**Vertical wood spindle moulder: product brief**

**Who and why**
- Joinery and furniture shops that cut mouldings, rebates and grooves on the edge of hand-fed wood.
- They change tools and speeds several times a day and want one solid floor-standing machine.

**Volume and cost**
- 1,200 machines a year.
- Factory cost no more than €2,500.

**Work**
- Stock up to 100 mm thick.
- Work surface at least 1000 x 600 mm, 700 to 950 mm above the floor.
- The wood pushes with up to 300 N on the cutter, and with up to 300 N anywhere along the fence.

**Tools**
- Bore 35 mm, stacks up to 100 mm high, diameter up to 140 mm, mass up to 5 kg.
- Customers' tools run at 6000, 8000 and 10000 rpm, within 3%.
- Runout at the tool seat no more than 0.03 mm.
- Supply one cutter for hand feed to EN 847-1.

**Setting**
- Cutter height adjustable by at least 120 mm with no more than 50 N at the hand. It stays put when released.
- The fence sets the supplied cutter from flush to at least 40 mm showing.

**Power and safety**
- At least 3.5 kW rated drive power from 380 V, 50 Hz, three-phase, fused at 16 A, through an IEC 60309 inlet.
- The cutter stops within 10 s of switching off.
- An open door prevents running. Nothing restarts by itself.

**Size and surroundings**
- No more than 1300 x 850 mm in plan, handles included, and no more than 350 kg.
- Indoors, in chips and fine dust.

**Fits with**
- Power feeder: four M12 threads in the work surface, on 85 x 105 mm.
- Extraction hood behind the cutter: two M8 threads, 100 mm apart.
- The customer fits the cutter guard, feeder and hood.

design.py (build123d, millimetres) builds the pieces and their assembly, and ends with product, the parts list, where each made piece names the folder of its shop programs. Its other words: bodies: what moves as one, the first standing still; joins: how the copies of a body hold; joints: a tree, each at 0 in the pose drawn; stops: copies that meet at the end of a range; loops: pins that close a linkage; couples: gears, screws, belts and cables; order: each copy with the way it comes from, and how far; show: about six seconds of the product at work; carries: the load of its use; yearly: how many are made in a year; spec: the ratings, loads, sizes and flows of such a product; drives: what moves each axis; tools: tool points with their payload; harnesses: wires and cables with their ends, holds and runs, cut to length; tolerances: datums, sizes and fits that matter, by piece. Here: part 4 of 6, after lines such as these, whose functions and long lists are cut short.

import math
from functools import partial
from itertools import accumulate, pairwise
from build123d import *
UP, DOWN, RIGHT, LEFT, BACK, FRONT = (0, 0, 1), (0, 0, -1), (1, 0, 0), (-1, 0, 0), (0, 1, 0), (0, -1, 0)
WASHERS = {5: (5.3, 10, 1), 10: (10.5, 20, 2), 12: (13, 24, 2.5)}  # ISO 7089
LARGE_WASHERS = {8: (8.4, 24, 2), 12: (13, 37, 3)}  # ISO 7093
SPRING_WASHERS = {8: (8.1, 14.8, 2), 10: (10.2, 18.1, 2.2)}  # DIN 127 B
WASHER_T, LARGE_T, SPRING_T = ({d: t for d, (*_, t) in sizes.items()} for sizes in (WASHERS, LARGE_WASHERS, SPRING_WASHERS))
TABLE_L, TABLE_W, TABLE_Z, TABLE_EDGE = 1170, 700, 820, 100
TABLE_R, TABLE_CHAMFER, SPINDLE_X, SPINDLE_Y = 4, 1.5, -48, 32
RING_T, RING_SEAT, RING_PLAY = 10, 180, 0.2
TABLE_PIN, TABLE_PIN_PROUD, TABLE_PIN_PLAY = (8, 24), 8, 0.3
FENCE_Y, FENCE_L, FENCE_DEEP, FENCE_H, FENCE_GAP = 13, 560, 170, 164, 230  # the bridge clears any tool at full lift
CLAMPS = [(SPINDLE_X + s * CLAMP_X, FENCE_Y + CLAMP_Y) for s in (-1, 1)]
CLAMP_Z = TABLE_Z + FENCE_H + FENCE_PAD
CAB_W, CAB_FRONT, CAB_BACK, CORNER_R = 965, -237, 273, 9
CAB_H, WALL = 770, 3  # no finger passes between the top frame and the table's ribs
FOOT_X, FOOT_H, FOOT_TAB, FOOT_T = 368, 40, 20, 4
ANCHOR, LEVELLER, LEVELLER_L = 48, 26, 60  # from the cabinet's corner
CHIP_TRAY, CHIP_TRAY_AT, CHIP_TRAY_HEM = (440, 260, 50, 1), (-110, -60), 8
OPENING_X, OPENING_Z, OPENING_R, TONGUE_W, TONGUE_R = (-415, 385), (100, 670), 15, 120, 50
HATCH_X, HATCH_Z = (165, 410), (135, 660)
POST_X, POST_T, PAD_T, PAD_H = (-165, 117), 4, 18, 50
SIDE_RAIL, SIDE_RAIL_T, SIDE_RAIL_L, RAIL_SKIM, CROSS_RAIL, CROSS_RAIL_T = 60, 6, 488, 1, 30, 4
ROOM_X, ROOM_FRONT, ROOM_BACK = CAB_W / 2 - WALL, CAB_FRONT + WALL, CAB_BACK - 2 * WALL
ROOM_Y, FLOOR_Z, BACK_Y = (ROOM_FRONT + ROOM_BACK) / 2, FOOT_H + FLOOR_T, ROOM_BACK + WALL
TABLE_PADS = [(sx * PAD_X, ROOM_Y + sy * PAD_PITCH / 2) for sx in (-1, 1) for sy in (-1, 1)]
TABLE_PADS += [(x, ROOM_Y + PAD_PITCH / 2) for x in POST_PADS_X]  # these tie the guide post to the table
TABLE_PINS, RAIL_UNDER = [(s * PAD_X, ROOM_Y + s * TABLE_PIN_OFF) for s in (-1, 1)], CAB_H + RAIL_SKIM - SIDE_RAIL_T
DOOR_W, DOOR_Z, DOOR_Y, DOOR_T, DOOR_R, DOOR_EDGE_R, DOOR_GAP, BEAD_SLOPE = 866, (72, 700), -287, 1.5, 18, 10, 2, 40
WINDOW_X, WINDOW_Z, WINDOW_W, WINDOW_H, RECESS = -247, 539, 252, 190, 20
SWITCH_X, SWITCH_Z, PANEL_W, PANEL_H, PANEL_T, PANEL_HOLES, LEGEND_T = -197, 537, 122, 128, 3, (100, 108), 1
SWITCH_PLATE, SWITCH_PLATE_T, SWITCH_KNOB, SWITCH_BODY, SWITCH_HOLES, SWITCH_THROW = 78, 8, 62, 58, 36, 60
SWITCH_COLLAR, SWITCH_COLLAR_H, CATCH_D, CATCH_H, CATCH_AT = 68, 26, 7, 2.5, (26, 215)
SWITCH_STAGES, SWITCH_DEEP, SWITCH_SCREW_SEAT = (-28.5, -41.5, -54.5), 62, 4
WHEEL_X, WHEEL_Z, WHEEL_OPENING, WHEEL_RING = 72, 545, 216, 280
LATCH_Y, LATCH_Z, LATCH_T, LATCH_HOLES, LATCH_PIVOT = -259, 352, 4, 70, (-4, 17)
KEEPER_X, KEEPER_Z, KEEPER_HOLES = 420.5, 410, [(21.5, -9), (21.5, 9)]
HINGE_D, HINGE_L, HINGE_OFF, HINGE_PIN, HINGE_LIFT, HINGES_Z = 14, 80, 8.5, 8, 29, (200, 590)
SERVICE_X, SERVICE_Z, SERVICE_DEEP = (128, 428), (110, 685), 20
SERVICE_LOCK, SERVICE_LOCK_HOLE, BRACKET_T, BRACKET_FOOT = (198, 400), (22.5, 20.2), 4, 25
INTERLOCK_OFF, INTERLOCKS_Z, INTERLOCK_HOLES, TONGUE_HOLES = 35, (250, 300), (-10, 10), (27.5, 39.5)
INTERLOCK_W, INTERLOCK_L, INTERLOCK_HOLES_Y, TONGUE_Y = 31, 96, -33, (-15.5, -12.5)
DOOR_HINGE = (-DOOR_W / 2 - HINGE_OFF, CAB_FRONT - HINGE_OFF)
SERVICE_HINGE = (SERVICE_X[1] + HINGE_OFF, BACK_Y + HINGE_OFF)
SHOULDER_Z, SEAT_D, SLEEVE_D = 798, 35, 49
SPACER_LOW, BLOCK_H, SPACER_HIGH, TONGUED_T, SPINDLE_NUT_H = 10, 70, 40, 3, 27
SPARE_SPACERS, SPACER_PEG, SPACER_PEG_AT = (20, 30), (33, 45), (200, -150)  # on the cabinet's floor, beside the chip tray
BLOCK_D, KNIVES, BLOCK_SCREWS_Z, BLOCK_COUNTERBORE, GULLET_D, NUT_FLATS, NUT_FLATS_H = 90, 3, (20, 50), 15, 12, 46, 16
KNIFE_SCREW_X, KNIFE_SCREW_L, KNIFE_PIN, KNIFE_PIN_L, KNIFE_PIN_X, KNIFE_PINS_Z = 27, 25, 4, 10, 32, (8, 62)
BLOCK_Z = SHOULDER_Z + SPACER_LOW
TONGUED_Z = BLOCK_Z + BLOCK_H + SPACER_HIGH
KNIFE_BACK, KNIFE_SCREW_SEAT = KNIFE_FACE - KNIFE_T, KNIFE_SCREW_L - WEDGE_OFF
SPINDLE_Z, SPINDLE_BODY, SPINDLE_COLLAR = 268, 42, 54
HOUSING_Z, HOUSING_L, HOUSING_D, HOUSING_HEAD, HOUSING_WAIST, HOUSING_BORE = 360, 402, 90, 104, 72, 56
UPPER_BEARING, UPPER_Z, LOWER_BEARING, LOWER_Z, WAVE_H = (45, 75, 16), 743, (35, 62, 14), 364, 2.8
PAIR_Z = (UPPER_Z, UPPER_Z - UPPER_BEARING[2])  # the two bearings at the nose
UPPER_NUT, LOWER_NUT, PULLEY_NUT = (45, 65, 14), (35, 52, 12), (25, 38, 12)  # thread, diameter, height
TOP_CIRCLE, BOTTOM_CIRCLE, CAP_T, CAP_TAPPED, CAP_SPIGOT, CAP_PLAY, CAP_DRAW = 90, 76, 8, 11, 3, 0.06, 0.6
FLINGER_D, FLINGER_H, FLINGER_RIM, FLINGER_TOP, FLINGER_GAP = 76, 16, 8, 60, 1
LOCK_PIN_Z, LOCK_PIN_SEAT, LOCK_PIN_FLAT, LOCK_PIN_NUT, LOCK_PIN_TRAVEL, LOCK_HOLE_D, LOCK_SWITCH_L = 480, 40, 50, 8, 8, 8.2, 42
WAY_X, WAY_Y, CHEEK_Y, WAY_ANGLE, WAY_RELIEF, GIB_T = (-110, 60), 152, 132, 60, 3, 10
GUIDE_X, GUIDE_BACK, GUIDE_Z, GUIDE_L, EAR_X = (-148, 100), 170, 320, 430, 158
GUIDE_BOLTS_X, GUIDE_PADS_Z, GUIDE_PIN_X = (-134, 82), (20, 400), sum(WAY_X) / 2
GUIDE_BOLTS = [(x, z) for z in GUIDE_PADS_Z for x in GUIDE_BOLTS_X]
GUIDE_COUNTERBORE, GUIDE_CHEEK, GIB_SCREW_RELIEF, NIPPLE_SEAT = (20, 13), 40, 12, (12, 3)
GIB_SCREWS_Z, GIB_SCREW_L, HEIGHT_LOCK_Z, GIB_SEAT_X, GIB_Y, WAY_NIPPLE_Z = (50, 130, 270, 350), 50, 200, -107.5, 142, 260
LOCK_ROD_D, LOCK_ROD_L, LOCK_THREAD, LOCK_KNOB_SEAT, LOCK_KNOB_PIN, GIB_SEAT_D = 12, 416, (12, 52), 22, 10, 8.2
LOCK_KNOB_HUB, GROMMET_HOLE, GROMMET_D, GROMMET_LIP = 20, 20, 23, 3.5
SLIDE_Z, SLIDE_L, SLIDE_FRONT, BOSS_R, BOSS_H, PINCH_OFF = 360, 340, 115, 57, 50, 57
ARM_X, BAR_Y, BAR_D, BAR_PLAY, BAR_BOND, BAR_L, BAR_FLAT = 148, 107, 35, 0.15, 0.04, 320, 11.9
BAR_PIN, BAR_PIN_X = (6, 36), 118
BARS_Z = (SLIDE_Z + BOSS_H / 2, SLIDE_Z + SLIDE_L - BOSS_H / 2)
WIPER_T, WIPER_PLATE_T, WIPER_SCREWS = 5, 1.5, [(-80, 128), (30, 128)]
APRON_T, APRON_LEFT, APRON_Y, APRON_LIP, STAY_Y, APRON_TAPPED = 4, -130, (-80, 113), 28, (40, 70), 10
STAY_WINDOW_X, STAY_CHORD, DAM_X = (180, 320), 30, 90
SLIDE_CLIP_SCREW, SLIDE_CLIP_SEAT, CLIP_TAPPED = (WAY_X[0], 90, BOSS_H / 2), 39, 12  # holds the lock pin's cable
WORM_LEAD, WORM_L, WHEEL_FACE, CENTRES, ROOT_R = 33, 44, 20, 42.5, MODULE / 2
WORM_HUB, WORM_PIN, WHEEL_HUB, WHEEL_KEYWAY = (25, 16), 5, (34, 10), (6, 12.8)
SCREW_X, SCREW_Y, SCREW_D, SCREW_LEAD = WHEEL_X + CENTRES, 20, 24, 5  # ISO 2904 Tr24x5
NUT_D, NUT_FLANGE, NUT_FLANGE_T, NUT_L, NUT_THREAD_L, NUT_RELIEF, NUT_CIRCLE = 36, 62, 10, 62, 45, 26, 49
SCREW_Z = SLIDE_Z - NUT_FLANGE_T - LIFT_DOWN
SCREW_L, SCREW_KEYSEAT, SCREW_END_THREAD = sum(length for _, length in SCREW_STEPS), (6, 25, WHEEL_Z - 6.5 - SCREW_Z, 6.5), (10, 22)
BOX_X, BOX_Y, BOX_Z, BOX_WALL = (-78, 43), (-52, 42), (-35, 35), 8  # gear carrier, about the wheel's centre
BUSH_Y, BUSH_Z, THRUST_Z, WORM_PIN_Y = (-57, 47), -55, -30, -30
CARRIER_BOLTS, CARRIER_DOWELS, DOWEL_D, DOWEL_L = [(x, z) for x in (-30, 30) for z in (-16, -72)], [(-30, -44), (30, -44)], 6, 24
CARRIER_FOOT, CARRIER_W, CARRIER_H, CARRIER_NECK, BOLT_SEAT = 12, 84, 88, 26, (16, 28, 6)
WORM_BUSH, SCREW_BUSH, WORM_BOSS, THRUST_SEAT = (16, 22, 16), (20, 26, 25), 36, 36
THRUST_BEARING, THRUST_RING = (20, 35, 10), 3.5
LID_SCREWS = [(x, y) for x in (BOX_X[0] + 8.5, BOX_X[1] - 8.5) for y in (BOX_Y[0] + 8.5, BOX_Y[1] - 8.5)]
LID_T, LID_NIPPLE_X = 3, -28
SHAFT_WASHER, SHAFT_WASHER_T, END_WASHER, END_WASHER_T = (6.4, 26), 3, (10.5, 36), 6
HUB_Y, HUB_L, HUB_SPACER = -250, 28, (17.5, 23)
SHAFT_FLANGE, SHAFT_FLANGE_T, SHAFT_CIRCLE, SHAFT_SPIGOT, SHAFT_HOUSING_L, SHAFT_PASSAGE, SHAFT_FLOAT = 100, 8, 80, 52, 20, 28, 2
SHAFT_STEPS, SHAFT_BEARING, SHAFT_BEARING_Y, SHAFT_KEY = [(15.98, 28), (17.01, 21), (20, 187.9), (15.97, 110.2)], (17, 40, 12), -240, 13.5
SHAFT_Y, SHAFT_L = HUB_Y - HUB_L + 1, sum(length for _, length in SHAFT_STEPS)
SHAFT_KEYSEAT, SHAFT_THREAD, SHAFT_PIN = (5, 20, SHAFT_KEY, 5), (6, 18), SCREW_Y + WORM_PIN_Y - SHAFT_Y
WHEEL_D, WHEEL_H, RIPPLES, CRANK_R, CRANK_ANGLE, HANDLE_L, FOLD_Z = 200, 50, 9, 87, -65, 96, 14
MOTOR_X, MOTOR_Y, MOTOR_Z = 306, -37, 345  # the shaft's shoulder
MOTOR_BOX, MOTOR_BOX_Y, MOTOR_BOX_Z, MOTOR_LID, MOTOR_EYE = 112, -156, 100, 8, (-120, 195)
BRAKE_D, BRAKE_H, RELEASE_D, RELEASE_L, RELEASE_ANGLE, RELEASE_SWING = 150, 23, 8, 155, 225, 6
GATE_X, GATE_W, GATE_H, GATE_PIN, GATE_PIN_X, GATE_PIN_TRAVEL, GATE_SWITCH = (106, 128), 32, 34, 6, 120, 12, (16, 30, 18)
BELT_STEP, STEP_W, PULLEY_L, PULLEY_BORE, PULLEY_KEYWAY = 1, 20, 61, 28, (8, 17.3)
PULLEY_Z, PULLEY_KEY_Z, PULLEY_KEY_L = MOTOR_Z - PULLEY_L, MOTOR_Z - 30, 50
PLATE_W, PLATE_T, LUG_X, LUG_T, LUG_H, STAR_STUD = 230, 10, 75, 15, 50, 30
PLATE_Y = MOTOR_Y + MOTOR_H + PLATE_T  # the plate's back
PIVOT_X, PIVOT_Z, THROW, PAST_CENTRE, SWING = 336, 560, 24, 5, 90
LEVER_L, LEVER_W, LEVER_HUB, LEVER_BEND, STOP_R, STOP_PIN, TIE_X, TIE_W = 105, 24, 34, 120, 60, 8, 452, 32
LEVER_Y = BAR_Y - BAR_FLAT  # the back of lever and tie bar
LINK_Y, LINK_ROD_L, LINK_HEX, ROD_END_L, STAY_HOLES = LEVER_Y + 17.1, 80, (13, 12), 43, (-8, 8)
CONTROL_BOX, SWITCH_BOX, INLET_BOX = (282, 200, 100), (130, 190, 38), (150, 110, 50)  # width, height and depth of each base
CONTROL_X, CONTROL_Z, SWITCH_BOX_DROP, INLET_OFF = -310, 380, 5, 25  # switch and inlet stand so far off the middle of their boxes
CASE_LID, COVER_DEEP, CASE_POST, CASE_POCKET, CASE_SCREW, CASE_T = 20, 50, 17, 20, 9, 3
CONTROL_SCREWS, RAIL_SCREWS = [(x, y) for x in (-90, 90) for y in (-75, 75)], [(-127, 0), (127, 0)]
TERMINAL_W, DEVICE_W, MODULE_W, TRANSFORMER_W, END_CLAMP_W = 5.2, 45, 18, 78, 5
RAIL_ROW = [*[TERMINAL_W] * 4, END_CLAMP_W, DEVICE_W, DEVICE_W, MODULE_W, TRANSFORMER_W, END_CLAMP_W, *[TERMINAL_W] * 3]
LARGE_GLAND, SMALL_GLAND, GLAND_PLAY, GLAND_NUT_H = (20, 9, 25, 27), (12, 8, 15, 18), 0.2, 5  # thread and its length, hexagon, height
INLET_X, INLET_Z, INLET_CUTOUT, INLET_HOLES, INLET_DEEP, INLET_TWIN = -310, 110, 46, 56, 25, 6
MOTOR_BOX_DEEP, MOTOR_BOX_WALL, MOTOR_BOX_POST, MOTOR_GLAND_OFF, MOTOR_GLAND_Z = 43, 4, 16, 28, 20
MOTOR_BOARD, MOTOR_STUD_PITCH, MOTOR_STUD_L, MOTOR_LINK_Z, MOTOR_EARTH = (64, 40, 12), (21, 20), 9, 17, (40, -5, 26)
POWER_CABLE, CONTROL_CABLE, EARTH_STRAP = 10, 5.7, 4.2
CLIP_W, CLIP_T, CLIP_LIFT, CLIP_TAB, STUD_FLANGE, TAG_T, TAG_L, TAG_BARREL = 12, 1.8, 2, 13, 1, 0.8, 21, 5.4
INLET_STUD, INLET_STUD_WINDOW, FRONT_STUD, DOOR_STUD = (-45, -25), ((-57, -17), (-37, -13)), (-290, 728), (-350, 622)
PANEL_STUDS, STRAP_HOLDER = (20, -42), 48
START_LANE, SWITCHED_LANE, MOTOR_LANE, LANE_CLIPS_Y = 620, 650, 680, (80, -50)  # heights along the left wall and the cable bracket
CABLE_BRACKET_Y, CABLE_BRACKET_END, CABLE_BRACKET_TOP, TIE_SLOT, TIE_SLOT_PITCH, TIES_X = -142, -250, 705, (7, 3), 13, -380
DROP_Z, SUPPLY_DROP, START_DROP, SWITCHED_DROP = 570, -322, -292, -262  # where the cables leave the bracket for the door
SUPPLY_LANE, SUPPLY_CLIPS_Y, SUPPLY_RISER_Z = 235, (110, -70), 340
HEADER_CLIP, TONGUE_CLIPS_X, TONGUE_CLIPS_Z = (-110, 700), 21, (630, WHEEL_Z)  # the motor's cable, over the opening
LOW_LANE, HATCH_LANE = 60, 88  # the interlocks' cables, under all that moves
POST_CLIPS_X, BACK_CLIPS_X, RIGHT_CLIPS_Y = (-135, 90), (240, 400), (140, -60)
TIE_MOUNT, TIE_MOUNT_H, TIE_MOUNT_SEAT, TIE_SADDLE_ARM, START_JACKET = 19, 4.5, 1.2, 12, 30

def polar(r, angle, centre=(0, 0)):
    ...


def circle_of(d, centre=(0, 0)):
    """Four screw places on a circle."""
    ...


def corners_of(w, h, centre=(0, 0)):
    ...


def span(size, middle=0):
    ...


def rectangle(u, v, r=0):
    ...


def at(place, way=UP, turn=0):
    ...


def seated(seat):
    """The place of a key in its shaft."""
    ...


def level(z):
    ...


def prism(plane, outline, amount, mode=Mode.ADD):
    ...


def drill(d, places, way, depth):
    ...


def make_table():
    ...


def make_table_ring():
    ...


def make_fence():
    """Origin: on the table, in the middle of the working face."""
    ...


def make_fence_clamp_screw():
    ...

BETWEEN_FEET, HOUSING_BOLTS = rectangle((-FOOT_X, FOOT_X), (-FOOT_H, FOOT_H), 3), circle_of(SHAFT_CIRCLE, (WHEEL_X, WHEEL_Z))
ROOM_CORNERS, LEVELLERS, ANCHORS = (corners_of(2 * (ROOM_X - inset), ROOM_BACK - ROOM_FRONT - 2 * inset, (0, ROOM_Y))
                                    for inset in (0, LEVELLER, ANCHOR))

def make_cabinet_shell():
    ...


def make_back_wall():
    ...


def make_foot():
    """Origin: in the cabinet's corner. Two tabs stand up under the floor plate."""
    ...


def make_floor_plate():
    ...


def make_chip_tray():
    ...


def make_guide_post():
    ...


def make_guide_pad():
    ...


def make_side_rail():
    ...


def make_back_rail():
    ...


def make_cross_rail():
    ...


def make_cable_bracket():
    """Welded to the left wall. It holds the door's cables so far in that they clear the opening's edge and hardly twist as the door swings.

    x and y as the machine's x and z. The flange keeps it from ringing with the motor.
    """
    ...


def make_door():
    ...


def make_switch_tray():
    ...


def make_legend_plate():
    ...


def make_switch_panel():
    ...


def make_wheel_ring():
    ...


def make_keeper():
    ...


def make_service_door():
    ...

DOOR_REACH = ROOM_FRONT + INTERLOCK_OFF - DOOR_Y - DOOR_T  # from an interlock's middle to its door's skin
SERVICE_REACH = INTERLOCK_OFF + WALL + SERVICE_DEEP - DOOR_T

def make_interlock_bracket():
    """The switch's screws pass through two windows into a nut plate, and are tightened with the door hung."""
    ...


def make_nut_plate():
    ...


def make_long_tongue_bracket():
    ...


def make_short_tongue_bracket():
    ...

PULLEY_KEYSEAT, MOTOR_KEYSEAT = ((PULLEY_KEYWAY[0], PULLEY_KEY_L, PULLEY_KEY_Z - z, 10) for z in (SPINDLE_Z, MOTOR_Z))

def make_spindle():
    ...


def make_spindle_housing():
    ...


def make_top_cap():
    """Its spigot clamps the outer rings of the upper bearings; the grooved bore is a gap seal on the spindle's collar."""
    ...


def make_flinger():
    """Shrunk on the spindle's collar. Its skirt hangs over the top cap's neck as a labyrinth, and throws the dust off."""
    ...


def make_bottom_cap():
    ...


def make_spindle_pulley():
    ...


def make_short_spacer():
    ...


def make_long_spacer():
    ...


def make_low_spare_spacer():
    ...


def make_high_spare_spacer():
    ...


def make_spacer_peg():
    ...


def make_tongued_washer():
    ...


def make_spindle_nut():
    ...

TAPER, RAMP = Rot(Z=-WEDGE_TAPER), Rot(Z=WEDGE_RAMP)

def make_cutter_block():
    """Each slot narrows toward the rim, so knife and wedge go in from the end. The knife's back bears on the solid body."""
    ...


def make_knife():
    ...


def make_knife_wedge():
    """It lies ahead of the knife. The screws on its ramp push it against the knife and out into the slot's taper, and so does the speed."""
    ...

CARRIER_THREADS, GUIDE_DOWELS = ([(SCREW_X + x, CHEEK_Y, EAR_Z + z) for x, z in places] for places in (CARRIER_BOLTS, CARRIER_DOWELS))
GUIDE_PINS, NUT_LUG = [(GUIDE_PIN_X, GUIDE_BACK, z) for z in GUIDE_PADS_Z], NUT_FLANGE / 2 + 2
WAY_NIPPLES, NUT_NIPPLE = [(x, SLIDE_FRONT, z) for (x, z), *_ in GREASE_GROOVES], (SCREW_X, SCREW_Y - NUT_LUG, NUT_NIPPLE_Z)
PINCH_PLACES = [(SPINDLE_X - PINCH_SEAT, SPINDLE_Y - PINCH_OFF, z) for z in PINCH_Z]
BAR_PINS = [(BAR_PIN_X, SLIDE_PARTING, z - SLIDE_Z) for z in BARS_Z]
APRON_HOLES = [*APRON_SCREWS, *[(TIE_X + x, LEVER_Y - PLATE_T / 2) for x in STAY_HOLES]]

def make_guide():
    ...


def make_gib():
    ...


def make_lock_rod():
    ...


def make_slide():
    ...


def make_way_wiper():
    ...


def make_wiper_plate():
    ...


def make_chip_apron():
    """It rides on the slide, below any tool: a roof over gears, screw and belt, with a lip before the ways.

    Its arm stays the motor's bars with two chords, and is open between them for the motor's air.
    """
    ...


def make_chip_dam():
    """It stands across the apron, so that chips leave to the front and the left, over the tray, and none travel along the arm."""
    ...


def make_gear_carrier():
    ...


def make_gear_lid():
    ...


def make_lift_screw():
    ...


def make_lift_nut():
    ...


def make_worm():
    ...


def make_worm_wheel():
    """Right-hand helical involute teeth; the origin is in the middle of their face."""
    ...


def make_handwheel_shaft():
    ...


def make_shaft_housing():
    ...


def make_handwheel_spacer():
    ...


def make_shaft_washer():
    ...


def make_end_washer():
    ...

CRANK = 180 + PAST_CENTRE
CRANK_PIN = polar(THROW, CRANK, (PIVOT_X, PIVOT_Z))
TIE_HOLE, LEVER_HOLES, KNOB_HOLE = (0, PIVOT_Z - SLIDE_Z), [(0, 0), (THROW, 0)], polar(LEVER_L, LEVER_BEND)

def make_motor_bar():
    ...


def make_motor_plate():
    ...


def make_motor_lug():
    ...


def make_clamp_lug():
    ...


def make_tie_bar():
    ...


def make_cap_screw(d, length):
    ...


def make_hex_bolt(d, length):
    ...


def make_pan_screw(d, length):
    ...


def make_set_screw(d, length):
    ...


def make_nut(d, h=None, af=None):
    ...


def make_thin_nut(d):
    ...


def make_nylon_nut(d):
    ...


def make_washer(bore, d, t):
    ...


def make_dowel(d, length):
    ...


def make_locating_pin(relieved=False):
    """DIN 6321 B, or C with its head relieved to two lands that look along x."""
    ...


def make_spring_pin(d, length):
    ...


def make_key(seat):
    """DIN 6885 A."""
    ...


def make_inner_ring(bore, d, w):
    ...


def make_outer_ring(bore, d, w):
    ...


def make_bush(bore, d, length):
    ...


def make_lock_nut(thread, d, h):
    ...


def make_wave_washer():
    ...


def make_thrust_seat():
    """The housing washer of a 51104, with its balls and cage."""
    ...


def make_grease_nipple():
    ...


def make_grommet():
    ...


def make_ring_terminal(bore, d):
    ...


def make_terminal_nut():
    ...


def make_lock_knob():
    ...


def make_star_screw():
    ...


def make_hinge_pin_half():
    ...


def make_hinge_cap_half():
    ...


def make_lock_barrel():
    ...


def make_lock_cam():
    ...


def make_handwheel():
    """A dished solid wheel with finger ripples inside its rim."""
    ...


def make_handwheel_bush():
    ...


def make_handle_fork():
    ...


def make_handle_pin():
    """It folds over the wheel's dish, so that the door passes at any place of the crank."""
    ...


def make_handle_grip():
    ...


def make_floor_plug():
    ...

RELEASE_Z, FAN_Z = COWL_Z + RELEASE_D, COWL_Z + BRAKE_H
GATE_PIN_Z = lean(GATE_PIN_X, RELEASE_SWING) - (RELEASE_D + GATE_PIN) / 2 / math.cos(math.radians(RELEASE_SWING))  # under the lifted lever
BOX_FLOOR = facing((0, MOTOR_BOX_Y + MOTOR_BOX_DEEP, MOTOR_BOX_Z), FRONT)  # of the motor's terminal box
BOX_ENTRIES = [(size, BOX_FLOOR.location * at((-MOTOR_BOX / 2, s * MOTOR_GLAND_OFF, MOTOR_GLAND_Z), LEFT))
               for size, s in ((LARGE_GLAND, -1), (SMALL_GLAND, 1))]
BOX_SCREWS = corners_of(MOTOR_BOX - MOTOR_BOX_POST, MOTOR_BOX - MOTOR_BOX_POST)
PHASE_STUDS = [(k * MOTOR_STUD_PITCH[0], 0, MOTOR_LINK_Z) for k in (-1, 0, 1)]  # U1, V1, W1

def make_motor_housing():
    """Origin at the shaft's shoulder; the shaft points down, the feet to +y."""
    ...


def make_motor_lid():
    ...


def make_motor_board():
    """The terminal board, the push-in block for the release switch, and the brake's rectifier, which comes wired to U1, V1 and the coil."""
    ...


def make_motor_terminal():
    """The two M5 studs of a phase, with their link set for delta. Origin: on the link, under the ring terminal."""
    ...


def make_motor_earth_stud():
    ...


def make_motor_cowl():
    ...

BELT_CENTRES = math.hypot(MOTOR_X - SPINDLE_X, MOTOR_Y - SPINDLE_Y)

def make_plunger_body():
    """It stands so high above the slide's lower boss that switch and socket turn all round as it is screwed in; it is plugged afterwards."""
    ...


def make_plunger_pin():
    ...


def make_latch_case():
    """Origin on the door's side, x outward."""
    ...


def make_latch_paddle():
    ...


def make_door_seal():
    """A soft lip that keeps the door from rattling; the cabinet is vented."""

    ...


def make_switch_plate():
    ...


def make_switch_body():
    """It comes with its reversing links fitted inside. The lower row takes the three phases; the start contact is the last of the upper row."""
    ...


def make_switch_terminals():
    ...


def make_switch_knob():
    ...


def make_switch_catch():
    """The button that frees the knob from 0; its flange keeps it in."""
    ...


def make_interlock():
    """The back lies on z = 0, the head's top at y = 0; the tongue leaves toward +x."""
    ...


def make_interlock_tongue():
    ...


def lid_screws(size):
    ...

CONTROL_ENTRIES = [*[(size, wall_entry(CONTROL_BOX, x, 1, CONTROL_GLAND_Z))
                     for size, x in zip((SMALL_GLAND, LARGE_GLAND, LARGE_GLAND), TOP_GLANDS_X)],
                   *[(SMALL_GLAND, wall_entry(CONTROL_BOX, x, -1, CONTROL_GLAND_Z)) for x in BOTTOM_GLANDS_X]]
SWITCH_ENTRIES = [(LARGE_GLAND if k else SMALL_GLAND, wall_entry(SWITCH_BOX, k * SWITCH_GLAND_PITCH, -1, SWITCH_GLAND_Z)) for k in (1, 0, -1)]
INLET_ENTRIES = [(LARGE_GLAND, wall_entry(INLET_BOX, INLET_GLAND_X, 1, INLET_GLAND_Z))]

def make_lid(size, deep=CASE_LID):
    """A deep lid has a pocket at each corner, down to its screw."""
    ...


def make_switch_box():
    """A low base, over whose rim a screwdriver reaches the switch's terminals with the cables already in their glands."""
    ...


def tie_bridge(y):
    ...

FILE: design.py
def make_tie_saddle():
    with BuildPart() as saddle:
        prism(level(0), rectangle(span(10), (-TIE_SADDLE_ARM - 4, 5), 2), TIE_MOUNT_H / 3)
        tie_bridge(-TIE_SADDLE_ARM)
        drill(5.3, [(0, 0)], UP, TIE_MOUNT_H)
    return saddle.part


# Places that several copies share

SPINDLE, MOTOR = Pos(SPINDLE_X, SPINDLE_Y), Pos(MOTOR_X, MOTOR_Y)
KEYED = SPINDLE * Rot(Z=-90)  # keyseats and lock hole look to the front
SCREW, GEARS, SHAFT = Pos(SCREW_X, SCREW_Y), Pos(SCREW_X, SCREW_Y, WHEEL_Z), Pos(WHEEL_X, 0, WHEEL_Z)
END_WASHERS = [SCREW * at((0, 0, SCREW_Z), DOWN), MOTOR * at((0, 0, PULLEY_Z), DOWN)]
WORM_SHAFT = SHAFT * at((0, SHAFT_Y, 0), BACK, -90)
SHAFT_ENDS = [SHAFT * at((0, HUB_Y - HUB_L, 0), FRONT), SHAFT * at((0, SHAFT_Y + SHAFT_L, 0), BACK)]
HANDWHEEL = at((WHEEL_X, HUB_Y, WHEEL_Z), FRONT, CRANK_ANGLE)
HANDLE = HANDWHEEL * Pos(CRANK_R, 0, WHEEL_H + 1)
KNIFE_PLACES = [at((SPINDLE_X, SPINDLE_Y, BLOCK_Z), UP, k * 360 / KNIVES) for k in range(KNIVES)]
KNIFE_PINS = [place * at((KNIFE_PIN_X, KNIFE_BACK + 0.2, z), FRONT) for place in KNIFE_PLACES for z in KNIFE_PINS_Z]
KNIFE_SCREWS = [place * RAMP * at((KNIFE_SCREW_X, KNIFE_SCREW_SEAT, z), BACK) for place in KNIFE_PLACES for z in BLOCK_SCREWS_Z]
CLAMP_PLACES = [at((*p, CLAMP_Z + WASHER_T[12])) for p in CLAMPS]
PLUNGER = at((SPINDLE_X, SPINDLE_Y - LOCK_PIN_SEAT - LOCK_PIN_NUT, LOCK_PIN_Z), FRONT)
LOCK_ROD = at((GIB_SEAT_X, GIB_Y, GUIDE_Z + HEIGHT_LOCK_Z), LEFT)
LOCK_KNOB = LOCK_ROD * Pos(Z=LOCK_ROD_L - LOCK_KNOB_SEAT)
LEVER = at((PIVOT_X, LEVER_Y, PIVOT_Z), FRONT, CRANK)
LEVER_TIP = LEVER * at((*KNOB_HOLE, 0), DOWN)
LINK_ENDS = [CRANK_PIN, (TIE_X, PIVOT_Z)]
LINK_L = math.dist(*LINK_ENDS)
LINK = at((CRANK_PIN[0], LINK_Y, CRANK_PIN[1]), FRONT, math.degrees(math.asin((PIVOT_Z - CRANK_PIN[1]) / LINK_L)))
LUGS = [at((MOTOR_X + s * LUG_X, BAR_Y, z), RIGHT) for z in BARS_Z[::-1] for s in (-1, 1)]
MOTOR_CLAMP = at((MOTOR_X + LUG_X, BAR_Y + (BAR_D - BAR_PLAY) / 2 + STAR_STUD, BARS_Z[0]), BACK)
BELT = SPINDLE * at((0, 0, PULLEY_Z + (BELT_STEP + 0.5) * STEP_W), UP, math.degrees(math.asin((MOTOR_Y - SPINDLE_Y) / BELT_CENTRES)))
RELEASE = MOTOR * at((0, 0, MOTOR_Z + RELEASE_Z), UP, RELEASE_ANGLE)
RELEASE_CATCH, RELEASE_SWITCH = RELEASE * at((GATE_PIN_X, RELEASE_D / 2, GATE_PIN_Z), BACK), RELEASE * Pos(GATE_PIN_X, 0, -RELEASE_D)
DOOR = at((0, DOOR_Y, 0), FRONT)
PANEL = DOOR * Pos(SWITCH_X, SWITCH_Z, LEGEND_T - RECESS)
SWITCH, SWITCH_BASE = PANEL * Pos(Z=PANEL_T), PANEL * at((0, -SWITCH_BOX_DROP, -LEGEND_T - DOOR_T), DOWN, 180)
LATCH, KEEPER = Pos(DOOR_W / 2, LATCH_Y, LATCH_Z), at((KEEPER_X, CAB_FRONT, KEEPER_Z), FRONT, 180)
DOOR_LOCK = at((SERVICE_LOCK[0], BACK_Y + SERVICE_DEEP, SERVICE_LOCK[1]), BACK)
INTERLOCKS = [Plane(origin=(OPENING_X[1], ROOM_FRONT + INTERLOCK_OFF, INTERLOCKS_Z[0]), x_dir=FRONT, z_dir=LEFT).location,
              Plane(origin=(HATCH_X[0], ROOM_BACK - INTERLOCK_OFF, INTERLOCKS_Z[1]), x_dir=BACK, z_dir=RIGHT).location]
INTERLOCK_BRACKETS = [place * Plane(origin=(INTERLOCK_OFF, INTERLOCK_HOLES_Y, 0), x_dir=DOWN, z_dir=LEFT).location for place in INTERLOCKS]
TONGUE_BRACKETS = [place * Plane(origin=(reach, TONGUE_Y[0], INTERLOCK_W / 2), x_dir=FRONT, z_dir=LEFT).location
                   for place, reach in zip(INTERLOCKS, (DOOR_REACH, SERVICE_REACH))]
CONTROL, INLET = at((CONTROL_X, ROOM_BACK, CONTROL_Z), FRONT), at((INLET_X, BACK_Y, INLET_Z), BACK)
RAIL, INLET_BASE = CONTROL * Pos(Z=CASE_T), at((INLET_X - INLET_OFF, ROOM_BACK, INLET_Z), FRONT)
X4, X5, X6, EARTH_BLOCK, LEFT_END, BREAKER, CONTACTOR, CONTROL_BREAKER, TRANSFORMER, RIGHT_END, X1, X2, X3, ROW_END = (
    RAIL * Pos(x) for x in accumulate(RAIL_ROW, initial=-sum(RAIL_ROW) / 2))
TERMINALS, END_CLAMPS = [X1, X2, X3, X4, X5, X6], [X4 * Pos(-END_CLAMP_W), LEFT_END, RIGHT_END, ROW_END]  # each strip stands between two clamps
TIE_SADDLES = [RAIL * Pos(*p, WASHER_T[5]) for p in CONTROL_SCREWS if p[1] < 0]
TERMINAL_BOX = MOTOR * Pos(Z=MOTOR_Z) * BOX_FLOOR.location
MOTOR_TAGS = [TERMINAL_BOX * at(p, UP, -90) for p in (*PHASE_STUDS, MOTOR_EARTH)]

ENTRIES = [(size, box * place) for box, entries in ((INLET_BASE, INLET_ENTRIES), (CONTROL, CONTROL_ENTRIES), (SWITCH_BASE, SWITCH_ENTRIES),
                                                    (MOTOR * Pos(Z=MOTOR_Z), BOX_ENTRIES)) for size, place in entries]
GLANDS, SMALL_GLANDS = ([place for size, place in ENTRIES if size == wanted] for wanted in (LARGE_GLAND, SMALL_GLAND))
STUDS = [INLET_BASE * Pos(*INLET_STUD), *[PANEL * at((x, PANEL_STUDS[1], 0), DOWN, 180 * (x < 0)) for x in span(PANEL_STUDS[0])]]
STRAP_STUDS = [DOOR * at((*DOOR_STUD, -RECESS - DOOR_T), DOWN, 90), at((FRONT_STUD[0], ROOM_FRONT, FRONT_STUD[1]), BACK, 90)]


def clip_on(place, out, run):
    """A clip on a wall that looks one way, for a cable that runs another. Its tab lies to the cable's right."""
    return Plane(origin=place, x_dir=Vector(run).cross(Vector(out)), z_dir=out).location * Pos(Z=STUD_FLANGE)


def lane(z):
    return [clip_on((-ROOM_X, y, z), RIGHT, BACK) for y in LANE_CLIPS_Y]


RISER_Y = CABLE_BRACKET_Y - WALL - STUD_FLANGE - CLIP_LIFT - POWER_CABLE / 2
SUPPLY_CLIPS = [*[clip_on((-ROOM_X, y, SUPPLY_LANE), RIGHT, BACK) for y in SUPPLY_CLIPS_Y],
                *[clip_on((-ROOM_X, RISER_Y, z), RIGHT, DOWN) for z in (SUPPLY_RISER_Z, DROP_Z - 30)],
                clip_on((SUPPLY_DROP, CABLE_BRACKET_Y - WALL, DROP_Z), FRONT, DOWN)]
START_CLIPS = [*lane(START_LANE), clip_on((START_DROP, CABLE_BRACKET_Y, DROP_Z), BACK, UP)]
SWITCHED_CLIPS = [*lane(SWITCHED_LANE), clip_on((SWITCHED_DROP, CABLE_BRACKET_Y, DROP_Z), BACK, UP)]
MOTOR_CLIPS = [*lane(MOTOR_LANE), clip_on((CABLE_BRACKET_END - CLIP_W / 2 - 2, CABLE_BRACKET_Y, MOTOR_LANE), BACK, LEFT),
               clip_on((HEADER_CLIP[0], ROOM_FRONT, HEADER_CLIP[1]), BACK, RIGHT),
               *[clip_on((TONGUE_CLIPS_X, ROOM_FRONT, z), BACK, DOWN) for z in TONGUE_CLIPS_Z]]
POST_CLIPS, HATCH_CLIPS = ([clip_on((x, GUIDE_BACK + PAD_T, z), FRONT, LEFT) for x in POST_CLIPS_X] for z in (LOW_LANE, HATCH_LANE))
BACK_CLIPS = [clip_on((x, ROOM_BACK, LOW_LANE), FRONT, LEFT) for x in BACK_CLIPS_X]
INTERLOCK_CLIPS = [*POST_CLIPS, *BACK_CLIPS, *[clip_on((ROOM_X, y, LOW_LANE), LEFT, BACK) for y in RIGHT_CLIPS_Y]]
CLIPS, SMALL_CLIPS = [*SUPPLY_CLIPS, *SWITCHED_CLIPS, *MOTOR_CLIPS], [*START_CLIPS, *INTERLOCK_CLIPS, *HATCH_CLIPS]
STRAP_CLIPS = [stud * at((STRAP_HOLDER, 0, STUD_FLANGE), UP, -90) for stud in STRAP_STUDS]
STUD_CLIPS = [*CLIPS, *SMALL_CLIPS, *STRAP_CLIPS]
SLIDE_CLIP = Pos(Z=SLIDE_Z) * at(SLIDE_CLIP_SCREW, LEFT, 180) * Pos(-CLIP_TAB, 0, WASHER_T[5])

if __name__ == "__main__":
    assembly = Compound(children=[
        Pos() * make_cabinet_shell(),  # Cabinet shell-1
        at((0, BACK_Y, 0), FRONT) * make_back_wall(),  # Back wall-1
        *[at((*p, 0), UP, 90 * k) * make_foot() for k, p in enumerate(ROOM_CORNERS)],  # Foot
        *[Pos(*p, FOOT_T) * make_nut(12, FOOT_H - FOOT_T, 19) for p in LEVELLERS],  # Foot nut
        *[Pos(*p, LEVELLER_L) * make_hex_bolt(12, LEVELLER_L) for p in LEVELLERS],  # Levelling screw
        *[Pos(*p, FLOOR_Z) * make_thin_nut(12) for p in LEVELLERS],  # Levelling lock nut
        Pos(Z=FOOT_H) * make_floor_plate(),  # Floor plate-1
        *[Pos(*p, FLOOR_Z) * make_floor_plug() for p in ANCHORS],  # Floor plug
        Pos(*CHIP_TRAY_AT, FLOOR_Z) * make_chip_tray(),  # Chip tray-1
        Pos(*SPACER_PEG_AT, FLOOR_Z) * make_spacer_peg(),  # Spacer peg-1
        Pos(*SPACER_PEG_AT, FLOOR_Z) * make_high_spare_spacer(),  # High spare spacer-1
        Pos(*SPACER_PEG_AT, FLOOR_Z + SPARE_SPACERS[1]) * make_low_spare_spacer(),  # Low spare spacer-1
        Pos(0, GUIDE_BACK + PAD_T, FLOOR_Z) * make_guide_post(),  # Guide post-1
        *[at((0, GUIDE_BACK + PAD_T, GUIDE_Z + z), FRONT) * make_guide_pad() for z in GUIDE_PADS_Z],  # Guide pad
        *[at((s * ROOM_X, ROOM_Y, CAB_H + RAIL_SKIM), UP, 90 * s) * Rot(X=-90) * make_side_rail() for s in (-1, 1)],  # Side rail
        Pos(0, ROOM_FRONT, CAB_H) * Rot(X=-90) * make_cross_rail(),  # Cross rail-1
        at((0, ROOM_BACK, CAB_H + RAIL_SKIM), UP, 180) * Rot(X=-90) * make_back_rail(),  # Back rail-1
        at((0, CABLE_BRACKET_Y, 0), FRONT) * make_cable_bracket(),  # Cable bracket-1
        *[at((*p, z), UP, a) * make_hinge_pin_half() for p, a in ((DOOR_HINGE, 90), (SERVICE_HINGE, -90)) for z in HINGES_Z],  # Hinge pin half
        *[at((*p, z), UP, a) * make_hinge_cap_half() for p, a in ((DOOR_HINGE, 0), (SERVICE_HINGE, 180)) for z in HINGES_Z],  # Hinge cap half
        KEEPER * make_keeper(),  # Keeper-1
        *[KEEPER * Pos(*p, WALL) * make_washer(*WASHERS[5]) for p in KEEPER_HOLES],  # Keeper washer
        *[KEEPER * Pos(*p, WALL + WASHER_T[5]) * make_pan_screw(5, 16) for p in KEEPER_HOLES],  # Keeper screw
        *[KEEPER * at((*p, -WALL), DOWN) * make_nylon_nut(5) for p in KEEPER_HOLES],  # Keeper nut
        Pos(Z=TABLE_Z) * make_table(),  # Table-1
        *[at((*p, RAIL_UNDER), DOWN) * make_washer(*WASHERS[12]) for p in TABLE_PADS],  # Table washer
        *[at((*p, RAIL_UNDER - WASHER_T[12]), DOWN) * make_hex_bolt(12, 30) for p in TABLE_PADS],  # Table bolt
        *[at((*p, CAB_H - TABLE_PIN_PROUD), DOWN) * make_spring_pin(*TABLE_PIN) for p in TABLE_PINS],  # Table pin
        SPINDLE * Pos(Z=TABLE_Z - RING_T) * make_table_ring(),  # Table ring-1
        Pos(SPINDLE_X, FENCE_Y, TABLE_Z) * make_fence(),  # Fence-1
        *[Pos(*p, CLAMP_Z) * make_washer(*WASHERS[12]) for p in CLAMPS],  # Clamp washer
        *[place * make_fence_clamp_screw() for place in CLAMP_PLACES],  # Fence clamp screw
        DOOR * make_door(),  # Door-1
        at((0, CAB_FRONT, 0), FRONT) * make_door_seal(),  # Door seal-1
        DOOR * Pos(WHEEL_X, WHEEL_Z) * make_wheel_ring(),  # Wheel ring-1
        DOOR * Pos(WINDOW_X, WINDOW_Z, -RECESS - DOOR_T) * make_switch_tray(),  # Switch tray-1
        DOOR * Pos(WINDOW_X, WINDOW_Z, -RECESS) * make_legend_plate(),  # Legend plate-1
        PANEL * make_switch_panel(),  # Switch panel-1
        PANEL * make_switch_body(),  # Switch body-1
        PANEL * make_switch_terminals(),  # Switch terminals-1
        SWITCH * make_switch_plate(),  # Switch plate-1
        SWITCH * make_switch_knob(),  # Switch knob-1
        SWITCH * Pos(*polar(*CATCH_AT), SWITCH_COLLAR_H) * make_switch_catch(),  # Switch catch-1
        *[SWITCH * Pos(*p, SWITCH_PLATE_T - SWITCH_SCREW_SEAT) * make_pan_screw(4, 16) for p in corners_of(SWITCH_HOLES, SWITCH_HOLES)],  # Switch screw
        SWITCH_BASE * make_switch_box(),  # Switch box-1
        SWITCH_BASE * at((0, 0, SWITCH_BOX[2] + COVER_DEEP), DOWN) * make_lid(SWITCH_BOX, COVER_DEEP),  # Switch cover-1
        *[SWITCH_BASE * Pos(*p, SWITCH_BOX[2] + CASE_LID) * make_pan_screw(4, 35) for p in lid_screws(SWITCH_BOX)],  # Cover screw
        *[SWITCH * Pos(*p) * make_pan_screw(4, 16) for p in corners_of(*PANEL_HOLES)],  # Panel screw
        *[SWITCH_BASE * Pos(*p, CASE_T) * make_nylon_nut(4) for p in corners_of(*PANEL_HOLES, (0, SWITCH_BOX_DROP))],  # Panel nut
        LATCH * make_latch_case(),  # Latch case-1
        LATCH * make_latch_paddle(),  # Latch paddle-1
        *[LATCH * at((LATCH_T, 0, s * LATCH_HOLES / 2), RIGHT) * make_pan_screw(4, 10) for s in (-1, 1)],  # Latch screw
        *[LATCH * at((-DOOR_T, 0, s * LATCH_HOLES / 2), LEFT) * make_nut(4, 3.5, 9) for s in (-1, 1)],  # Latch nut
        at((sum(SERVICE_X) / 2, BACK_Y + SERVICE_DEEP, sum(SERVICE_Z) / 2), FRONT) * make_service_door(),  # Service door-1
        DOOR_LOCK * make_lock_barrel(),  # Lock barrel-1
        DOOR_LOCK * make_lock_cam(),  # Lock cam-1
        DOOR_LOCK * at((0, 0, -DOOR_T), DOWN) * make_nut(22, 5, 27),  # Lock nut-1
        *[place * make_interlock_bracket() for place in INTERLOCK_BRACKETS],  # Interlock bracket
        *[place * make_interlock() for place in INTERLOCKS],  # Door interlock
        *[place * Pos(x, INTERLOCK_HOLES_Y, INTERLOCK_W) * make_pan_screw(4, 40) for place in INTERLOCKS for x in INTERLOCK_HOLES],  # Interlock screw
        *[place * at((0, INTERLOCK_HOLES_Y, -BRACKET_T), DOWN) * make_nut_plate() for place in INTERLOCKS],  # Nut plate
        TONGUE_BRACKETS[0] * make_long_tongue_bracket(),  # Long tongue bracket-1
        TONGUE_BRACKETS[1] * make_short_tongue_bracket(),  # Short tongue bracket-1
        *[place * make_interlock_tongue() for place in INTERLOCKS],  # Interlock tongue
        *[place * at((x, TONGUE_Y[1], INTERLOCK_W / 2), BACK) * make_pan_screw(4, 8) for place in INTERLOCKS for x in TONGUE_HOLES],  # Tongue screw
        Pos(Z=GUIDE_Z) * make_guide(),  # Guide-1
        *[at((x, CHEEK_Y + GUIDE_COUNTERBORE[1], GUIDE_Z + z), FRONT) * make_cap_screw(12, 40) for x, z in GUIDE_BOLTS],  # Guide bolt
        Pos(Z=GUIDE_Z) * at(GUIDE_PINS[1], BACK) * make_locating_pin(),  # Guide dowel-1
        Pos(Z=GUIDE_Z) * at(GUIDE_PINS[0], BACK) * make_locating_pin(True),  # Guide diamond pin-1
        Pos(Z=GUIDE_Z) * make_gib(),  # Gib-1
        *[at((GIB_SEAT_X - GIB_SCREW_L, GIB_Y, GUIDE_Z + z), LEFT) * make_set_screw(8, GIB_SCREW_L) for z in GIB_SCREWS_Z],  # Gib screw
        *[at((GUIDE_X[0], GIB_Y, GUIDE_Z + z), LEFT) * make_nut(8) for z in GIB_SCREWS_Z],  # Gib nut
        LOCK_ROD * make_lock_rod(),  # Lock rod-1
        at((-ROOM_X, GIB_Y, GUIDE_Z + HEIGHT_LOCK_Z), LEFT) * make_grommet(),  # Rod grommet-1
        LOCK_KNOB * make_lock_knob(),  # Lock knob-1
        LOCK_KNOB * at((LOCK_KNOB_HUB / 2, 0, LOCK_KNOB_PIN), RIGHT) * make_spring_pin(4, LOCK_KNOB_HUB),  # Knob pin-1
        at((GUIDE_X[1] - NIPPLE_SEAT[1], GIB_Y, GUIDE_Z + WAY_NIPPLE_Z), RIGHT) * make_grease_nipple(),  # Grease nipple-1
        GEARS * Pos(LID_NIPPLE_X, 0, BOX_Z[1] + LID_T) * make_grease_nipple(),  # Grease nipple-2
        GEARS * make_gear_carrier(),  # Gear carrier-1
        *[at((SCREW_X + x, CHEEK_Y - CARRIER_FOOT, WHEEL_Z + z), FRONT) * make_washer(*SPRING_WASHERS[8]) for x, z in CARRIER_BOLTS],  # Carrier washer
        *[at((SCREW_X + x, CHEEK_Y - CARRIER_FOOT - SPRING_T[8], WHEEL_Z + z), FRONT) * make_hex_bolt(8, 30) for x, z in CARRIER_BOLTS],  # Carrier bolt
        *[Pos(0, -DOWEL_L / 2, GUIDE_Z) * at(p, BACK) * make_dowel(DOWEL_D, DOWEL_L) for p in GUIDE_DOWELS],  # Carrier dowel
        GEARS * Pos(Z=BOX_Z[1]) * make_gear_lid(),  # Gear lid-1
        *[GEARS * Pos(*p, BOX_Z[1] + LID_T) * make_cap_screw(5, 12) for p in LID_SCREWS],  # Gear lid screw
        *[GEARS * at((-CENTRES, y, 0), way) * make_bush(*WORM_BUSH) for y, way in zip(BUSH_Y, (FRONT, BACK))],  # Worm bush
        GEARS * at((0, 0, BUSH_Z), DOWN) * make_bush(*SCREW_BUSH),  # Screw bush-1
        GEARS * Pos(Z=THRUST_Z) * make_thrust_seat(),  # Thrust bearing seat-1
        GEARS * Pos(Z=THRUST_Z + THRUST_BEARING[2] - THRUST_RING) * make_washer(*THRUST_BEARING[:2], THRUST_RING),  # Thrust bearing ring-1
        SCREW * Pos(Z=SCREW_Z) * make_lift_screw(),  # Lift screw-1
        SCREW * Pos(Z=SCREW_Z) * seated(SCREW_KEYSEAT) * make_key(SCREW_KEYSEAT),  # Worm wheel key-1
        GEARS * make_worm_wheel(),  # Worm wheel-1
        GEARS * Pos(Z=WHEEL_FACE / 2) * make_washer(*LARGE_WASHERS[12]),  # Worm wheel washer-1
        GEARS * Pos(Z=WHEEL_FACE / 2 + LARGE_T[12]) * make_nylon_nut(12),  # Worm wheel nut-1
        *[place * make_end_washer() for place in END_WASHERS],  # End washer
        *[place * Pos(Z=END_WASHER_T) * make_washer(*SPRING_WASHERS[10]) for place in END_WASHERS],  # End lock washer
        *[place * Pos(Z=END_WASHER_T + SPRING_T[10]) * make_cap_screw(10, 25) for place in END_WASHERS],  # End screw
        WORM_SHAFT * make_handwheel_shaft(),  # Handwheel shaft-1
        SHAFT * at((0, SCREW_Y, 0), BACK) * make_worm(),  # Worm-1
        SHAFT * Pos(0, SCREW_Y + WORM_PIN_Y, 12) * make_spring_pin(WORM_PIN, 24),  # Worm pin-1
        SHAFT * at((0, SHAFT_BEARING_Y, 0), BACK) * make_inner_ring(*SHAFT_BEARING),  # Shaft bearing inner-1
        SHAFT * at((0, SHAFT_BEARING_Y, 0), BACK) * make_outer_ring(*SHAFT_BEARING),  # Shaft bearing outer-1
        SHAFT * at((0, CAB_FRONT - SHAFT_FLANGE_T, 0), BACK) * make_shaft_housing(),  # Shaft housing-1
        *[at((x, CAB_FRONT - SHAFT_FLANGE_T, z), FRONT) * make_hex_bolt(8, 25) for x, z in HOUSING_BOLTS],  # Housing bolt
        *[at((x, ROOM_FRONT, z), BACK) * make_washer(*LARGE_WASHERS[8]) for x, z in HOUSING_BOLTS],  # Housing plain washer
        *[at((x, ROOM_FRONT + LARGE_T[8], z), BACK) * make_washer(*SPRING_WASHERS[8]) for x, z in HOUSING_BOLTS],  # Housing washer
        *[at((x, ROOM_FRONT + LARGE_T[8] + SPRING_T[8], z), BACK) * make_nut(8) for x, z in HOUSING_BOLTS],  # Housing nut
        SHAFT * at((0, HUB_Y, 0), BACK) * make_handwheel_spacer(),  # Handwheel spacer-1
        WORM_SHAFT * seated(SHAFT_KEYSEAT) * make_key(SHAFT_KEYSEAT),  # Handwheel key-1
        SHAFT * at((0, HUB_Y, 0), FRONT, 90) * make_handwheel_bush(),  # Handwheel bush-1
        HANDWHEEL * make_handwheel(),  # Handwheel-1
        HANDLE * make_handle_fork(),  # Handle fork-1
        HANDLE * make_handle_pin(),  # Handle pin-1
        HANDLE * make_handle_grip(),  # Handle grip-1
        *[place * make_shaft_washer() for place in SHAFT_ENDS],  # Shaft washer
        *[place * Pos(Z=SHAFT_WASHER_T) * make_cap_screw(6, 16) for place in SHAFT_ENDS],  # Shaft screw
        Pos(Z=SLIDE_Z) * make_slide(),  # Slide-1
        *[Pos(Z=SLIDE_Z) * at(p, FRONT) * make_grease_nipple() for p in (*WAY_NIPPLES, NUT_NIPPLE)],  # Grease nipple
        Pos(Z=SLIDE_Z + SLIDE_L) * make_way_wiper(),  # Way wiper-1
        Pos(Z=SLIDE_Z + SLIDE_L + WIPER_T) * make_wiper_plate(),  # Wiper plate-1
        *[Pos(*p, SLIDE_Z + SLIDE_L + WIPER_T + WIPER_PLATE_T) * make_cap_screw(5, 16) for p in WIPER_SCREWS],  # Wiper screw
        Pos(Z=SLIDE_Z + SLIDE_L) * make_chip_apron(),  # Chip apron-1

        at((DAM_X, 0, SLIDE_Z + SLIDE_L + APRON_T), RIGHT) * make_chip_dam(),  # Chip dam-1
        *[Pos(*p, SLIDE_Z + SLIDE_L + APRON_T) * make_cap_screw(5, 12) for p in APRON_HOLES],  # Apron screw
        SCREW * Pos(Z=SLIDE_Z - NUT_FLANGE_T) * make_lift_nut(),  # Lift nut-1
        *[SCREW * at((*p, SLIDE_Z - NUT_FLANGE_T), DOWN) * make_cap_screw(6, 20) for p in circle_of(NUT_CIRCLE)],  # Lift nut screw
        *[Pos(Z=SLIDE_Z) * at(p, LEFT) * make_cap_screw(10, 40) for p in PINCH_PLACES],  # Pinch screw
        SPINDLE * Pos(Z=HOUSING_Z) * make_spindle_housing(),  # Spindle housing-1
        KEYED * Pos(Z=SPINDLE_Z) * make_spindle(),  # Spindle-1
        *[SPINDLE * Pos(Z=z) * make_inner_ring(*UPPER_BEARING) for z in PAIR_Z],  # Upper bearing inner
        *[SPINDLE * Pos(Z=z) * make_outer_ring(*UPPER_BEARING) for z in PAIR_Z],  # Upper bearing outer
        SPINDLE * at((0, 0, PAIR_Z[1]), DOWN) * make_lock_nut(*UPPER_NUT),  # Upper lock nut-1
        SPINDLE * Pos(Z=LOWER_Z) * make_inner_ring(*LOWER_BEARING),  # Lower bearing inner-1
        SPINDLE * Pos(Z=LOWER_Z) * make_outer_ring(*LOWER_BEARING),  # Lower bearing outer-1
        SPINDLE * at((0, 0, LOWER_Z), DOWN) * make_lock_nut(*LOWER_NUT),  # Lower lock nut-1
        SPINDLE * Pos(Z=LOWER_Z + LOWER_BEARING[2]) * make_wave_washer(),  # Wave washer-1
        SPINDLE * Pos(Z=UPPER_Z + UPPER_BEARING[2]) * make_top_cap(),  # Top cap-1
        *[SPINDLE * Pos(*p, HOUSING_Z + HOUSING_L + CAP_T) * make_cap_screw(5, 16) for p in circle_of(TOP_CIRCLE)],  # Top cap screw
        SPINDLE * Pos(Z=HOUSING_Z + HOUSING_L + CAP_T + FLINGER_GAP) * make_flinger(),  # Flinger-1
        SPINDLE * Pos(Z=HOUSING_Z - CAP_T) * make_bottom_cap(),  # Bottom cap-1
        *[SPINDLE * at((*p, HOUSING_Z - CAP_T), DOWN) * make_cap_screw(5, 16) for p in circle_of(BOTTOM_CIRCLE)],  # Bottom cap screw
        PLUNGER * make_plunger_body(),  # Plunger body-1
        PLUNGER * make_plunger_pin(),  # Plunger pin-1
        PLUNGER * Pos(Z=-LOCK_PIN_NUT) * make_thin_nut(16),  # Plunger nut-1
        KEYED * Pos(Z=SPINDLE_Z) * seated(PULLEY_KEYSEAT) * make_key(PULLEY_KEYSEAT),  # Pulley key-1
        KEYED * Pos(Z=PULLEY_Z) * make_spindle_pulley(),  # Spindle pulley-1
        SPINDLE * Pos(Z=PULLEY_Z - PULLEY_NUT[2]) * make_lock_nut(*PULLEY_NUT),  # Pulley lock nut-1
        SPINDLE * Pos(Z=SHOULDER_Z) * make_short_spacer(),  # Short spacer-1
        KNIFE_PLACES[0] * make_cutter_block(),  # Cutter block-1
        *[place * make_knife() for place in KNIFE_PLACES],  # Knife
        *[place * make_knife_wedge() for place in KNIFE_PLACES],  # Knife wedge
        *[place * make_spring_pin(KNIFE_PIN, KNIFE_PIN_L) for place in KNIFE_PINS],  # Knife pin
        *[place * make_set_screw(10, KNIFE_SCREW_L) for place in KNIFE_SCREWS],  # Knife screw
        SPINDLE * Pos(Z=BLOCK_Z + BLOCK_H) * make_long_spacer(),  # Long spacer-1
        KEYED * Pos(Z=TONGUED_Z) * make_tongued_washer(),  # Tongued washer-1
        SPINDLE * Pos(Z=TONGUED_Z + TONGUED_T) * make_spindle_nut(),  # Spindle nut-1
        *[at((ARM_X, BAR_Y, z), RIGHT) * make_motor_bar() for z in BARS_Z],  # Motor bar
        *[Pos(0, -3, SLIDE_Z) * at(p, BACK) * make_spring_pin(*BAR_PIN) for p in BAR_PINS],  # Bar pin
        at((TIE_X, LEVER_Y, SLIDE_Z), FRONT) * make_tie_bar(),  # Tie bar-1
        *[at((TIE_X, LEVER_Y - PLATE_T, z), FRONT) * make_cap_screw(10, 30) for z in BARS_Z],  # Tie screw
        at((MOTOR_X, PLATE_Y, SLIDE_Z), FRONT) * make_motor_plate(),  # Motor plate-1
        *[place * make_motor_lug() for place in LUGS[:3]],  # Motor lug
        LUGS[3] * make_clamp_lug(),  # Clamp lug-1
        MOTOR_CLAMP * make_star_screw(),  # Motor clamp screw-1
        MOTOR * Pos(Z=MOTOR_Z) * make_motor_housing(),  # Motor housing-1
        TERMINAL_BOX * make_motor_board(),  # Motor terminal board-1
        *[TERMINAL_BOX * Pos(*p) * make_motor_terminal() for p in PHASE_STUDS],  # Motor terminal
        TERMINAL_BOX * Pos(*MOTOR_EARTH) * make_motor_earth_stud(),  # Motor earth stud-1
        *[place * make_ring_terminal(*WASHERS[5][:2]) for place in MOTOR_TAGS],  # Ring terminal
        *[place * Pos(Z=TAG_T) * make_terminal_nut() for place in MOTOR_TAGS],  # Terminal nut
        TERMINAL_BOX * Pos(Z=MOTOR_BOX_DEEP) * make_motor_lid(),  # Terminal box lid-1
        *[TERMINAL_BOX * Pos(*p, MOTOR_BOX_DEEP + MOTOR_LID / 2) * make_pan_screw(5, 12) for p in BOX_SCREWS],  # Terminal box screw
        MOTOR * Pos(Z=MOTOR_Z) * make_motor_cowl(),  # Motor cowl-1
